**Product**
A single-use spin column with a lid. It works inside a microcentrifuge tube and takes endotoxin out of purified plasmid DNA.

**Who needs it and why**
Laboratories that put plasmid into sensitive cells. They want a one-minute clean-up on the centrifuge they already own.

**Use**
- Usual sample 200 µl; room for 500 µl. Overfilling must not break it.
- Filled by a 200 µl pipette tip, up to 5 mm wide over the length that enters.
- Spun for one minute at up to 10,000 × g, at 15 to 30 °C.
- The liquid level must be visible.

**Targets**
- Endotoxin from 1 EU to under 0.05 EU per µg of DNA.
- No liquid bypasses the treatment medium, little stays behind, and nothing drips before the spin.
- The lid stays with the column, opens with 5 to 20 N, shuts with at most 25 N wherever it is pressed, and leaves the pipette's way clear.
- Dry mass at most 0.8 g.

**Must fit**
- 1.5 ml tubes: mouth 8.8 to 9.2 mm, rim 13 mm outside. No formal standard covers this joint.
- At most 24 mm below the tube's rim, to stay clear of 200 µl of filtrate.
- At most 10 mm above that rim and 18 mm across, for the rotor's lid and neighbouring tubes.

**Environment**
- Touches water, salt buffers and ethanol; nothing may leach into the sample.
- Free of nucleases and pyrogens; not sold as sterile.

**Business**
- 2,000,000 a year. A cheap product, used once and sold by the bag.
- We are a laboratory-plastics firm with extrusion, thermoforming, injection and blow moulding, welding, punching and clean-room assembly. Outside suppliers cover tooling, filter media, elastomers and small metal parts.

## Design

## What the spin does to a small column

At 10,000 × g each gram weighs 98 N. I rate the column for a barrel filled to the top of the collar's step, 650 µl, not only for the 500 µl asked.

- Whole column: (0.65 g liquid + 0.6 g column) × 98 N/g ≈ 120 N on the tube's rim.
- Pressure at the medium: 18.5 mm of liquid gives 1.8 MPa. The usual 200 µl stand 7.7 mm deep and give 0.75 MPa.
- The hand sets the other load case, when it opens and shuts the lid.

## Design decisions

**1. Hang from the rim.** A column standing in the tube's cone would sit in its own filtrate. A shoulder on the rim keeps the outlet high. The barrel is 8.6 mm at its widest, which leaves 0.1 mm a side in the tightest mouth. The collar above is 10.36 mm at the shoulder and laps a 9.2 mm mouth by 0.58 mm a side when centred. After the edge radius and vents, about 11 mm² of flat bears: 120 / 11 = 11 MPa.

**2. Let the tube breathe.** A flat shoulder pressed down by 120 N could seal the tube while filtrate is trying to enter. Two grooves under it, 0.8 wide and 0.25 mm deep, let the air out.

**3. Put a small disc in a neck.** A disc across the whole barrel would be 6.9 mm wide. It would carry nearly all the liquid's weight, up to 0.65 × 98 = 64 N, and 1 mm of thickness would make 37 µl of medium for a 200 µl sample. A 4 mm disc is 12.6 µl. The load over the 4.2 mm neck bore is 1.8 MPa × 13.9 mm² = 25 N. The price is a smaller flow area; whether 200 to 500 µl pass in the one-minute spin must be tested on the bought disc. A funnel at 48° to the horizontal drains the barrel into the neck.

**4. Hold the liquid without a valve.** The disc's fine pores should hold the sample at rest, and spinning overcomes them. A valve would add a piece and trap liquid.

**5. Support the disc from the floor.** A separate frit would be another piece and hold liquid. Instead the disc rests on a narrow ledge and six radial ribs, 0.3 mm wide, over a conical floor with a 1 mm drain. This leaves 6.6 mm² open, equal to the bore above the disc. The largest circle that fits between supports is 1.1 mm. Ledge and ribs offer 5.2 mm², so 25 N presses on them at 4.8 MPa.

**6. Close the path round the disc.** The disc is 0.1 mm larger than its 3.9 mm pocket, but a soft edge alone is a poor seal. Glue could leach into the sample. I press in a ring, 4.3 mm in a 4.2 mm bore. Its chamfer lands on a 45° step, so the mould, not the press operator, sets the disc's edge at 0.75 mm, down from 1 mm. The same step leads the disc into its pocket.

**7. Keep the lid on with a living hinge.** A loose cap can be lost and means two million more pieces to feed. A screw cap needs a threaded core and a second hand. A web 0.3 mm thick and 4 mm wide joins lid and body between two 0.5 mm leaves. It folds round a mean radius of 0.45 mm, so its skin stretches by 0.15 / 0.45 = 33%. Polypropylene accepts that in a hinge; polystyrene would crack.

**8. Hold the lid with a plain friction plug.** A snap bead would put undercuts in plug and mouth. The plug is 9.12 mm in a 9.0 mm bore, both tapering alike, so the 0.12 mm grip is even. About 1.3 mm of land grips once the blends are taken off.

- As thin hoops with a modulus of 1,400 MPa, plug and collar press at about 1.4 MPa over 36 mm², or 50 N.
- At friction 0.25 that is a 13 N pull. The hinge lever, 7.8 / 13.6, makes it 7 N at the tab.
- The lid's panel and the collar beyond the land stiffen the joint. I estimate 14 N to open, still to be tested.

A plug that fits all round would trap and squeeze an estimated 65 µl of air. Over a full barrel with 290 µl of air that is 0.22 bar, which may push a drop through the disc. So a half-round groove in the bore, 0.57 mm wide where the lead-in ends and 0.5 mm at its foot, runs past the plug. Through its 0.12 mm² the air leaves at about 5.5 m/s if the lid shuts in 0.1 s, which takes about 0.001 bar. The price is that a column filled past 650 µl may leak at the rim in the spin, which isn't settled yet.

The grip misses the brief's forces: before release the plug must become a loose guide, and a small catch at the tab must hold the lid yet snap in at under 25 × 3 / 13.6 = 5.5 N, both tested at their size limits for drips and for force, also when pressed beside the hinge. That costs an undercut. The model still has the tight friction plug and lacks the catch.

**9. Use one resin.** Body, lid and ring are medical polypropylene, left translucent. It hinges, stands ethanol and shows the liquid. The barrel wall is 0.65 mm. Hoop stress at its foot is 1.45 MPa × 3.45 / 0.65 = 7.7 MPa, against a yield near 30 MPa.

## Making two million

- **Body and lid:** injection moulded in one shot, lid open flat. Sixteen cavities need 125,000 shots a year. Plug and mouth then face the same way and draw without undercuts. The gate is outside the collar, and the lid fills through the web.
- **Ring:** injection moulded, parted where its outer chamfer begins so that no flash line crosses the gripping face. The gate is on the chamfer of the bore. All four edges are chamfered alike, so it goes in either way up.
- **Disc:** bought, punched from treated glass fibre felt, 4 × 1 mm. The supplier answers for its endotoxin binding.
- **Close sizes:** plug and bore ±0.045 mm, ring and its bore ±0.036 mm, disc pocket ±0.05 mm. These are tighter than general moulding and need process control.

## Filling the neck and shutting the lid

1. Mould the body and flex the hinge while it is warm.
2. Stand it mouth up with the lid open; blow it out with ionised air.
3. Push the disc down onto its seat with a flat pin.
4. Press in the ring until the force rises at the step. About 30 N is expected, to be tested.
5. Check the disc by camera and by pressure drop.
6. Fold the lid over, press it shut, count and bag in the clean room.

## Check against the brief

| Target | Verdict |
|---|---|
| Tube mouth 8.8 to 9.2 mm, on its rim | Met: barrel 8.6 mm |
| At most 24 mm below the rim | Met: 21.5 mm |
| At most 10 mm above, 18 mm across | Met: 8.4 and 14.8 mm |
| Dry mass at most 0.8 g | Met: about 0.6 g |
| Room for 500 µl | Met: 650 µl to the top of the collar's step |
| 10,000 × g, overfilled | Worked spin stresses, press fits left out, are 11 MPa or less at 650 µl, and about 14 MPa if filled to the lid, 940 µl. Not shown to hold: bending at the shoulder is left out, and the ring at its tightest puts about 1,400 × 0.086 / 4.2 = 29 MPa in the neck, close to yield. Both must be worked out with the spin load, and the shoulder thickened or the ring's grip eased if need be; then to be tested |
| 5 mm pipette tip | Met: barrel bore 6.9 mm or more |
| Endotoxin under 0.05 EU/µg | To be tested; the bought medium decides |
| No bypass, little left behind, no drip | To be tested; past 650 µl, liquid may leak at the rim and bypass the disc |
| Opens with 5 to 20 N | Estimated 14 N as drawn; missed at the size limits, about 3.5 to 25 N |
| Shuts with at most 25 N anywhere | Missed: as drawn, about 18 N at the tab's side, but 29 N in the middle and 29 × 7.8 / 3 = 75 N on the rim beside the hinge; the tightest fit makes each 0.21 / 0.12 = 1.75 times as high |
| Lid stays on, clear of the pipette | Attached and opens to 180°; where it rests is to be tested |
| Visible level | Translucent wall; to be tested |
| Temperature and liquids, no leaching | Polypropylene and glass fibre suit them; extract to be tested |
| Free of nucleases and pyrogens | Clean-room work; to be tested |
| Cheap | Not costed; mould, disc and assembly must be priced before release |

**Weak spots; the first two and the last stay open, the rest I accept**
- Plug and bore at their limits leave between 0.03 and 0.21 mm of grip. More nominal grip would help the loose end and worsen the tight one. The hold also relaxes in storage.
- The air groove leaves the lid unsealed. Filled past 650 µl, the column may leak at the rim in the spin, and what leaks may run into the tube untreated. The changed lid must let air out yet hold liquid back, or the buyer must agree to a fill line at 500 µl. Neither is in the model, and the buyer has still to agree to the line.
- The lid springs only partly open, to an estimated 110°. A finger takes it flat.
- In a 9.2 mm mouth the column can sit 0.3 mm off centre, which cuts the lap on one side to 0.28 mm.
- The ring's upper chamfer leaves a groove of about 0.3 µl.
- The outlet's height is set for 200 µl of filtrate. Larger samples may reach it; the buyer has still to say whether it must clear 500 µl too, which would need a shorter column.

design.py (build123d, millimetres) builds the pieces and their assembly, and ends with product, the parts list, where each made piece names the folder of its shop programs. Its other words: bodies: what moves as one, the first standing still; joins: how the copies of a body hold; joints: a tree, each at 0 in the pose drawn; holds_by: the pair that keeps a setting, or hand, or load; flexible: thin and springy; stops: copies that meet at the end of a range; order: each copy with the way it comes from, and how far; show: about six seconds of the product at work; stands: false if it is held, hung or bolted down; set: formed after fitting; flexes: a piece that bends as the hinge; yearly: how many are made in a year; spec: the ratings, loads, sizes and flows of such a product; turn: leaves its place by turning; tolerances: datums, sizes and fits that matter, by piece.

FILE: design.py
"""Endotoxin removal spin column with an attached lid."""
import math

from build123d import *


# Body and lid are one polypropylene shot, unbroken at the hinge web. So that the plug has its interference
# and swings with the lid, they stand here as two pieces that only meet at the web's root

WALL, SMALL_R, EDGE_R, BLEND_R = 0.65, 0.1, 0.2, 0.5
DRAFT = math.tan(math.radians(0.6))

# Body, outside; heights from the outlet's tip
TIP_D, OUTLET_D, OUTLET_Z = 4.2, 4.4, 2.9
NECK_LOW_D, NECK_D, NECK_Z = 5.4, 5.5, 3.3
FUNNEL_Z, BARREL_Z = 6.4, 7.9
BARREL_LOW_D, BARREL_D = 8.2, 8.6
SHOULDER_Z = 21.5  # lands on the rim of the 1.5 ml tube
VENT_W, VENT_H = 0.8, 0.25  # two grooves under the shoulder let the tube's air out
COLLAR_D, RIM_Z = 10.5, 28.1

# Body, inside
MOUTH_D, BORE_D, LEAD_H = 9.4, 9.0, 0.7  # lead-in, then the smooth bore that grips the plug
AIR_LOW_R, AIR_R = 0.25, 0.3  # half-round groove past the plug lets the air out as the lid shuts
STEP_LOW_Z, STEP_Z = 22.1, 22.9  # cone that drains the collar into the barrel
CONE_Z, THROAT_Z = 8.1, 6.6
GRIP_D = 4.2  # smooth bore for the ring, which stops on a 45 degree step at its foot
SEAT_D, SEAT_Z = 3.9, 3.6  # the disc's pocket, with a flat ledge under the ring
SUMP_D, SUMP_Z, DRAIN_D = 3.3, 3.0, 1.0  # conical floor and its drain
RIBS, RIB_W, RIB_END_D, RIB_DRAFT = 6, 0.3, 1.1, 2  # radial ribs carry the disc clear of that floor
FLOOR_Z = 2.4  # the floor's underside
OUTLET_BORE, TIP_BORE = 2.5, 2.7

# Lid; heights and depths from the face that stops on the rim
LID_T, LID_H, LID_TOP_D, LID_EDGE_R = 0.9, 1.8, 10.3, 0.4
DISH_D, DISH_FLOOR_D = 8.9, 8.7
TAB_X, TAB_R, TAB_T, TAB_H = 6.4, 4.6, 0.5, 1.2  # the thumb tab's back rises at 45 degrees toward the raised rim
PLUG_H, PLUG_BORE, NOSE_D, NOSE_H = 2.7, 7.9, 8.6, 0.5  # the nose swings in clear of the rim
PLUG_D = BORE_D + 0.12  # plain friction plug: it holds in the bore below the lead-in

# Living hinge: two leaves, and between them a web that is moulded flat and then folded
HINGE_X, FOLD_R, SWING = 7.8, 0.6, 180
HINGE_W, LEAF_T, WEB_T, RAMP = 4.0, 0.5, 0.3, 0.6
LAND = math.pi * (FOLD_R - WEB_T / 2)

# Membrane disc, and the ring that pinches its edge; both are 0.1 tight in their bores
DISC_D, DISC_T = 4.0, 1.0
RING_D, RING_BORE, PINCH = 4.3, 2.9, 0.25
RING_CHAMFER = (RING_D - SEAT_D) / 2  # on all four edges, so that the ring goes in either way up
RING_Z = SEAT_Z + DISC_T - PINCH
RING_H = THROAT_Z - RING_Z

# Limits on the diameters that grip, under and over the size as drawn
PLUG_LIMITS, RING_LIMITS, POCKET_LIMITS = [-0.045, 0.045], [-0.036, 0.036], [-0.05, 0.05]

ON_END = (Align.CENTER, Align.CENTER, Align.MIN)


def profile(*corners):
    """A closed outline; a corner is (x, y), or (x, y, radius) where it is rounded."""
    with BuildSketch() as sketch:
        Polygon(*[corner[:2] for corner in corners], align=None)
        for x, y, radius in (corner for corner in corners if len(corner) == 3):
            fillet(sketch.vertices().sort_by_distance((x, y))[0], radius)
    return sketch.sketch


def reservoir():
    """The room from the mouth down to the drain."""
    bore_z = RIM_Z - LEAD_H
    stop_z = RING_Z + (GRIP_D - SEAT_D) / 2
    with BuildPart() as room:
        with BuildSketch(Plane.XZ):
            add(profile(
                (0, FLOOR_Z), (DRAIN_D / 2 - DRAFT * (SUMP_Z - FLOOR_Z), FLOOR_Z), (DRAIN_D / 2, SUMP_Z), (SUMP_D / 2, SEAT_Z),  # drain and floor
                (SEAT_D / 2 - DRAFT * (RING_Z - SEAT_Z), SEAT_Z), (SEAT_D / 2, RING_Z),  # ledge and pocket
                (GRIP_D / 2, stop_z), (GRIP_D / 2 + DRAFT * (THROAT_Z - stop_z), THROAT_Z),  # the ring's stop and bore
                (BARREL_LOW_D / 2 - WALL, CONE_Z, BLEND_R), (BARREL_D / 2 - WALL, STEP_LOW_Z, BLEND_R),  # funnel and barrel
                (BORE_D / 2 - DRAFT * (bore_z - STEP_Z), STEP_Z, BLEND_R), (BORE_D / 2, bore_z, BLEND_R),  # collar
                (MOUTH_D / 2, RIM_Z), (0, RIM_Z)))  # lead-in
        revolve(axis=Axis.Z)
        with BuildSketch(Plane.XY.offset(SEAT_Z)):  # ribs
            with PolarLocations((SEAT_D + RIB_END_D) / 4, RIBS):
                SlotOverall((SEAT_D - RIB_END_D) / 2, RIB_W)
        extrude(amount=SUMP_Z - SEAT_Z, taper=-RIB_DRAFT, mode=Mode.SUBTRACT)
    return room.part


def hinge_leaf():
    """The lid's leaf, thinning to the web; the body has the same, turned over."""
    with BuildPart() as leaf:
        with BuildSketch(Plane.XZ):
            add(profile(
                (MOUTH_D / 2, FOLD_R - LEAF_T), (HINGE_X - RAMP, FOLD_R - LEAF_T, BLEND_R),
                (HINGE_X, FOLD_R - WEB_T), (HINGE_X, FOLD_R), (MOUTH_D / 2, FOLD_R)))
        extrude(amount=HINGE_W / 2, both=True)
    return leaf.part


def make_body():
    with BuildPart() as body:
        with BuildSketch(Plane.XZ):
            add(profile(
                (0, FLOOR_Z), (OUTLET_BORE / 2, FLOOR_Z, EDGE_R), (TIP_BORE / 2, 0),  # outlet's bore
                (TIP_D / 2, 0, EDGE_R), (OUTLET_D / 2, OUTLET_Z, EDGE_R),  # outlet
                (NECK_LOW_D / 2, NECK_Z, BLEND_R), (NECK_D / 2, FUNNEL_Z, BLEND_R),  # neck
                (BARREL_LOW_D / 2, BARREL_Z, BLEND_R + WALL), (BARREL_D / 2, SHOULDER_Z, SMALL_R),  # funnel and barrel
                (COLLAR_D / 2 - DRAFT * (RIM_Z - SHOULDER_Z), SHOULDER_Z, EDGE_R), (COLLAR_D / 2, RIM_Z), (0, RIM_Z)))  # collar
        revolve(axis=Axis.Z)
        add(reservoir(), mode=Mode.SUBTRACT)
        with Locations((-BORE_D / 2, 0, RIM_Z - PLUG_H)):  # air groove, on the tab's side
            Cone(AIR_LOW_R, AIR_R, PLUG_H, align=ON_END, mode=Mode.SUBTRACT)
        with BuildSketch(Plane.XY.offset(SHOULDER_Z)):  # vents
            Rectangle(2 * COLLAR_D, VENT_W)
            Circle(BARREL_D / 2, mode=Mode.SUBTRACT)
        extrude(amount=VENT_H, both=True, mode=Mode.SUBTRACT)
        add(Location((0, 0, RIM_Z), (180, 0, 0)) * hinge_leaf())
    return body.part


def make_lid(folded=True):
    with BuildPart() as lid:
        with BuildSketch(Plane.XZ):
            add(profile(
                (0, 0), (PLUG_BORE / 2, 0, EDGE_R), (PLUG_BORE / 2 + DRAFT * PLUG_H, -PLUG_H), (NOSE_D / 2, -PLUG_H, SMALL_R),  # plug's bore and nose
                (PLUG_D / 2 - DRAFT * (PLUG_H - NOSE_H - LEAD_H), NOSE_H - PLUG_H, BLEND_R), (PLUG_D / 2 + DRAFT * LEAD_H, 0, SMALL_R),  # gripping face
                (COLLAR_D / 2, 0), (LID_TOP_D / 2, LID_H, LID_EDGE_R), (0, LID_H)))  # raised rim
        revolve(axis=Axis.Z)
        tab = Plane.XZ.shift_origin((TAB_R - TAB_X, 0, 0))
        with BuildSketch(tab):  # thumb tab
            add(profile((0, 0), (TAB_R, 0), (TAB_R - DRAFT * TAB_T, TAB_T, BLEND_R), (TAB_R - TAB_H + TAB_T, TAB_H, BLEND_R), (0, TAB_H)))
        revolve(axis=Axis(tab.origin, tab.y_dir))
        with BuildSketch(Plane.XZ):  # dish
            add(profile(
                (0, LID_T), (DISH_FLOOR_D / 2, LID_T, EDGE_R), (DISH_D / 2, LID_H, EDGE_R),
                (COLLAR_D / 2, LID_H), (COLLAR_D / 2, LID_H + WALL), (0, LID_H + WALL)))
        revolve(axis=Axis.Z, mode=Mode.SUBTRACT)
        add(hinge_leaf())
        with BuildSketch(Plane.XZ):  # hinge web
            if folded:
                with Locations((HINGE_X, 0)):
                    Circle(FOLD_R)
                    Circle(FOLD_R - WEB_T, mode=Mode.SUBTRACT)
                split(bisect_by=Plane.YZ.offset(HINGE_X))
            else:
                with Locations((HINGE_X, FOLD_R)):
                    Rectangle(LAND, WEB_T, align=(Align.MIN, Align.MAX))
        extrude(amount=HINGE_W / 2, both=True)
    return lid.part


def make_membrane_disc():
    with BuildPart() as disc:
        Cylinder(DISC_D / 2, DISC_T, align=ON_END)
    return disc.part


def make_retaining_ring():
    with BuildPart() as ring:
        with BuildSketch(Plane.XZ) as section:
            add(profile((RING_BORE / 2, 0), (RING_D / 2, 0), (RING_D / 2, RING_H), (RING_BORE / 2 + DRAFT * RING_H, RING_H)))
            chamfer(section.vertices(), RING_CHAMFER)
        revolve(axis=Axis.Z)
    return ring.part


if __name__ == "__main__":
    assembly = Compound(children=[
        Location((0, 0, 0)) * make_body(),  # Body-1
        Location((0, 0, RIM_Z)) * make_lid(),  # Lid-1
        Location((0, 0, SEAT_Z)) * make_membrane_disc(),  # Membrane disc-1
        Location((0, 0, RING_Z)) * make_retaining_ring(),  # Retaining ring-1
    ])

UP, DOWN = [0, 0, 1], [0, 0, -1]
HINGE = {"at": [HINGE_X, 0, RIM_Z], "axis": [0, 1, 0]}
SEAL = ["Lid-1", "Body-1"]
ON_COLLAR = [0, -COLLAR_D / 2, (SHOULDER_Z + RIM_Z) / 2]
UNDER_TAB = [-(TAB_X + COLLAR_D / 2) / 2, 0, RIM_Z]
ON_LID = [-(LID_TOP_D + DISH_D) / 4, 0, RIM_Z + LID_H]
WORKED = "worked: 108 N between plug and bore, friction 0.25; the web's rest at 110 is estimated"

product = {
    "name": "Endotoxin removal spin column",
    "yearly": 2000000,
    "pieces": {
        "Body": {"folder": "body", "material": "PP medical", "finish": "clear"},
        # Only the lid's hinge web and plug give; what is set is the web, folded from flat
        "Lid": {"folder": "lid", "material": "PP medical", "finish": "clear", "flexible": True, "set": True},
        "Membrane disc": {"bought": "endotoxin-binding filter membrane disc 4 x 1", "material": "glass fibre felt", "finish": "white", "grams": 0.003},
        "Retaining ring": {"folder": "retaining_ring", "material": "PP medical", "finish": "clear"},
    },
    "bodies": {"column": ["Body-1"], "lid": ["Lid-1"]},
    # Lid and body have no join, being one moulding
    "joins": [["Retaining ring-1", "Body-1", "press"]],
    "joints": [{"name": "lid", "type": "hinge", "on": "column", "moves": "lid", **HINGE, "range": [0, SWING], "flexes": "Lid-1", "holds_by": SEAL}],
    "stops": [{"joint": "lid", "at": 0, "between": SEAL}],
    "tolerances": {
        "Body": {"features": [{"at": [0, 0, (STEP_Z + RIM_Z - LEAD_H) / 2], "d": BORE_D, "size": PLUG_LIMITS},
                              {"at": [0, 0, RING_Z + RING_H / 2], "d": GRIP_D, "size": RING_LIMITS},
                              {"at": [0, 0, (SEAT_Z + RING_Z) / 2], "d": SEAT_D, "size": POCKET_LIMITS}]},
        "Lid": {"features": [{"at": [0, PLUG_D / 2, -LEAD_H], "size": PLUG_LIMITS}]},
        "Retaining ring": {"features": [{"at": [0, RING_D / 2, RING_H / 2], "size": RING_LIMITS}]},
    },
    "order": [
        {"put": ["Body-1"]},
        {"put": ["Membrane disc-1"], "from": UP, "travel": 30},
        {"put": ["Retaining ring-1"], "from": UP, "travel": 30},
        # The lid hangs open on the body from the start, and is only folded shut here
        {"put": ["Lid-1"], "turn": {**HINGE, "angle": SWING}, "from": UP, "travel": 5},
    ],
    "show": [{"move": {"lid": 10}, "seconds": 0.8}, {"move": {"lid": SWING}, "seconds": 2},
             {"move": {"lid": 10}, "seconds": 2.4}, {"move": {"lid": 0}, "seconds": 0.8}],
    "stands": False,
    "spec": {
        "size": [TAB_X + HINGE_X + FOLD_R, COLLAR_D, RIM_Z + LID_H], "grams": 0.6,
        "mates": [],
        "wetted": ["Body-1", "Lid-1", "Membrane disc-1", "Retaining ring-1"],
        "meets": ["water", "ethanol"], "range_c": [15, 30], "rcf": 10000,
        # No supply: 18 bar is the head on the disc of a full barrel, 650 microlitres, at 10,000 g; the usual 200 give 7
        "flows": [{"of": "water", "bar": 18, "in": [0, 0, STEP_Z], "out": [0, 0, OUTLET_Z / 3]}],
        # The whole spin load of the full column on the shoulder, put at the seat, which itself takes 25 N of it
        "loads": [{"on": "Body-1", "newtons": 120, "way": DOWN, "at": [0, 0, SEAT_Z]}],
        "acts": [
            {"act": "lift", "mate": "bench", "from": 0, "to": 50, "grip": "Body-1", "at": ON_COLLAR,
             "by": ["weight"], "curve": [[0, 0.006], [50, 0.006]], "source": "worked"},
            {"act": "column into tube", "mate": "tube 1.5", "from": 0, "to": SHOULDER_Z, "grip": "Body-1", "at": ON_COLLAR,
             "by": ["sliding in the tube's mouth"], "curve": [[0, 0], [SHOULDER_Z - 1, 0.1], [SHOULDER_Z, 1]], "source": "estimated"},
            {"act": "snap cap open", "joint": "lid", "from": 0, "to": SWING, "grip": "Lid-1", "at": UNDER_TAB, "hold": "Body-1",
             "by": [SEAL], "curve": [[0, 14], [2, 11], [4, 9], [6, 7], [8, 3.5], [12, -0.2], [110, 0], [SWING, 0.2]], "source": WORKED},
            {"act": "pipette the sample in", "mate": "tip 200", "from": 0, "to": 20, "grip": "Body-1", "at": ON_COLLAR,
             "by": ["no contact"], "curve": [[0, 0], [20, 0]], "source": "estimated"},
            {"act": "snap cap close", "joint": "lid", "from": SWING, "to": 0, "grip": "Lid-1", "at": ON_LID, "hold": "Body-1",
             "by": [SEAL], "curve": [[SWING, -0.2], [110, 0], [12, 0.2], [8, 6], [6, 10], [4, 12], [2, 15], [0, 18]], "source": WORKED},
            {"act": "with its tube into the rotor and out", "mate": "tube 1.5 hole", "from": 0, "to": 38, "grip": "Body-1", "at": ON_COLLAR,
             "by": ["the tube sliding in its hole"], "curve": [[0, 0], [37, 0.2], [38, 2]], "source": "estimated"},
            {"act": "column from tube", "mate": "tube 1.5", "from": 0, "to": 25, "grip": "Body-1", "at": ON_COLLAR,
             "by": ["sliding in the tube's mouth"], "curve": [[0, 0.1], [SHOULDER_Z, 0.006], [25, 0.006]], "source": "estimated"},
        ],
    },
}
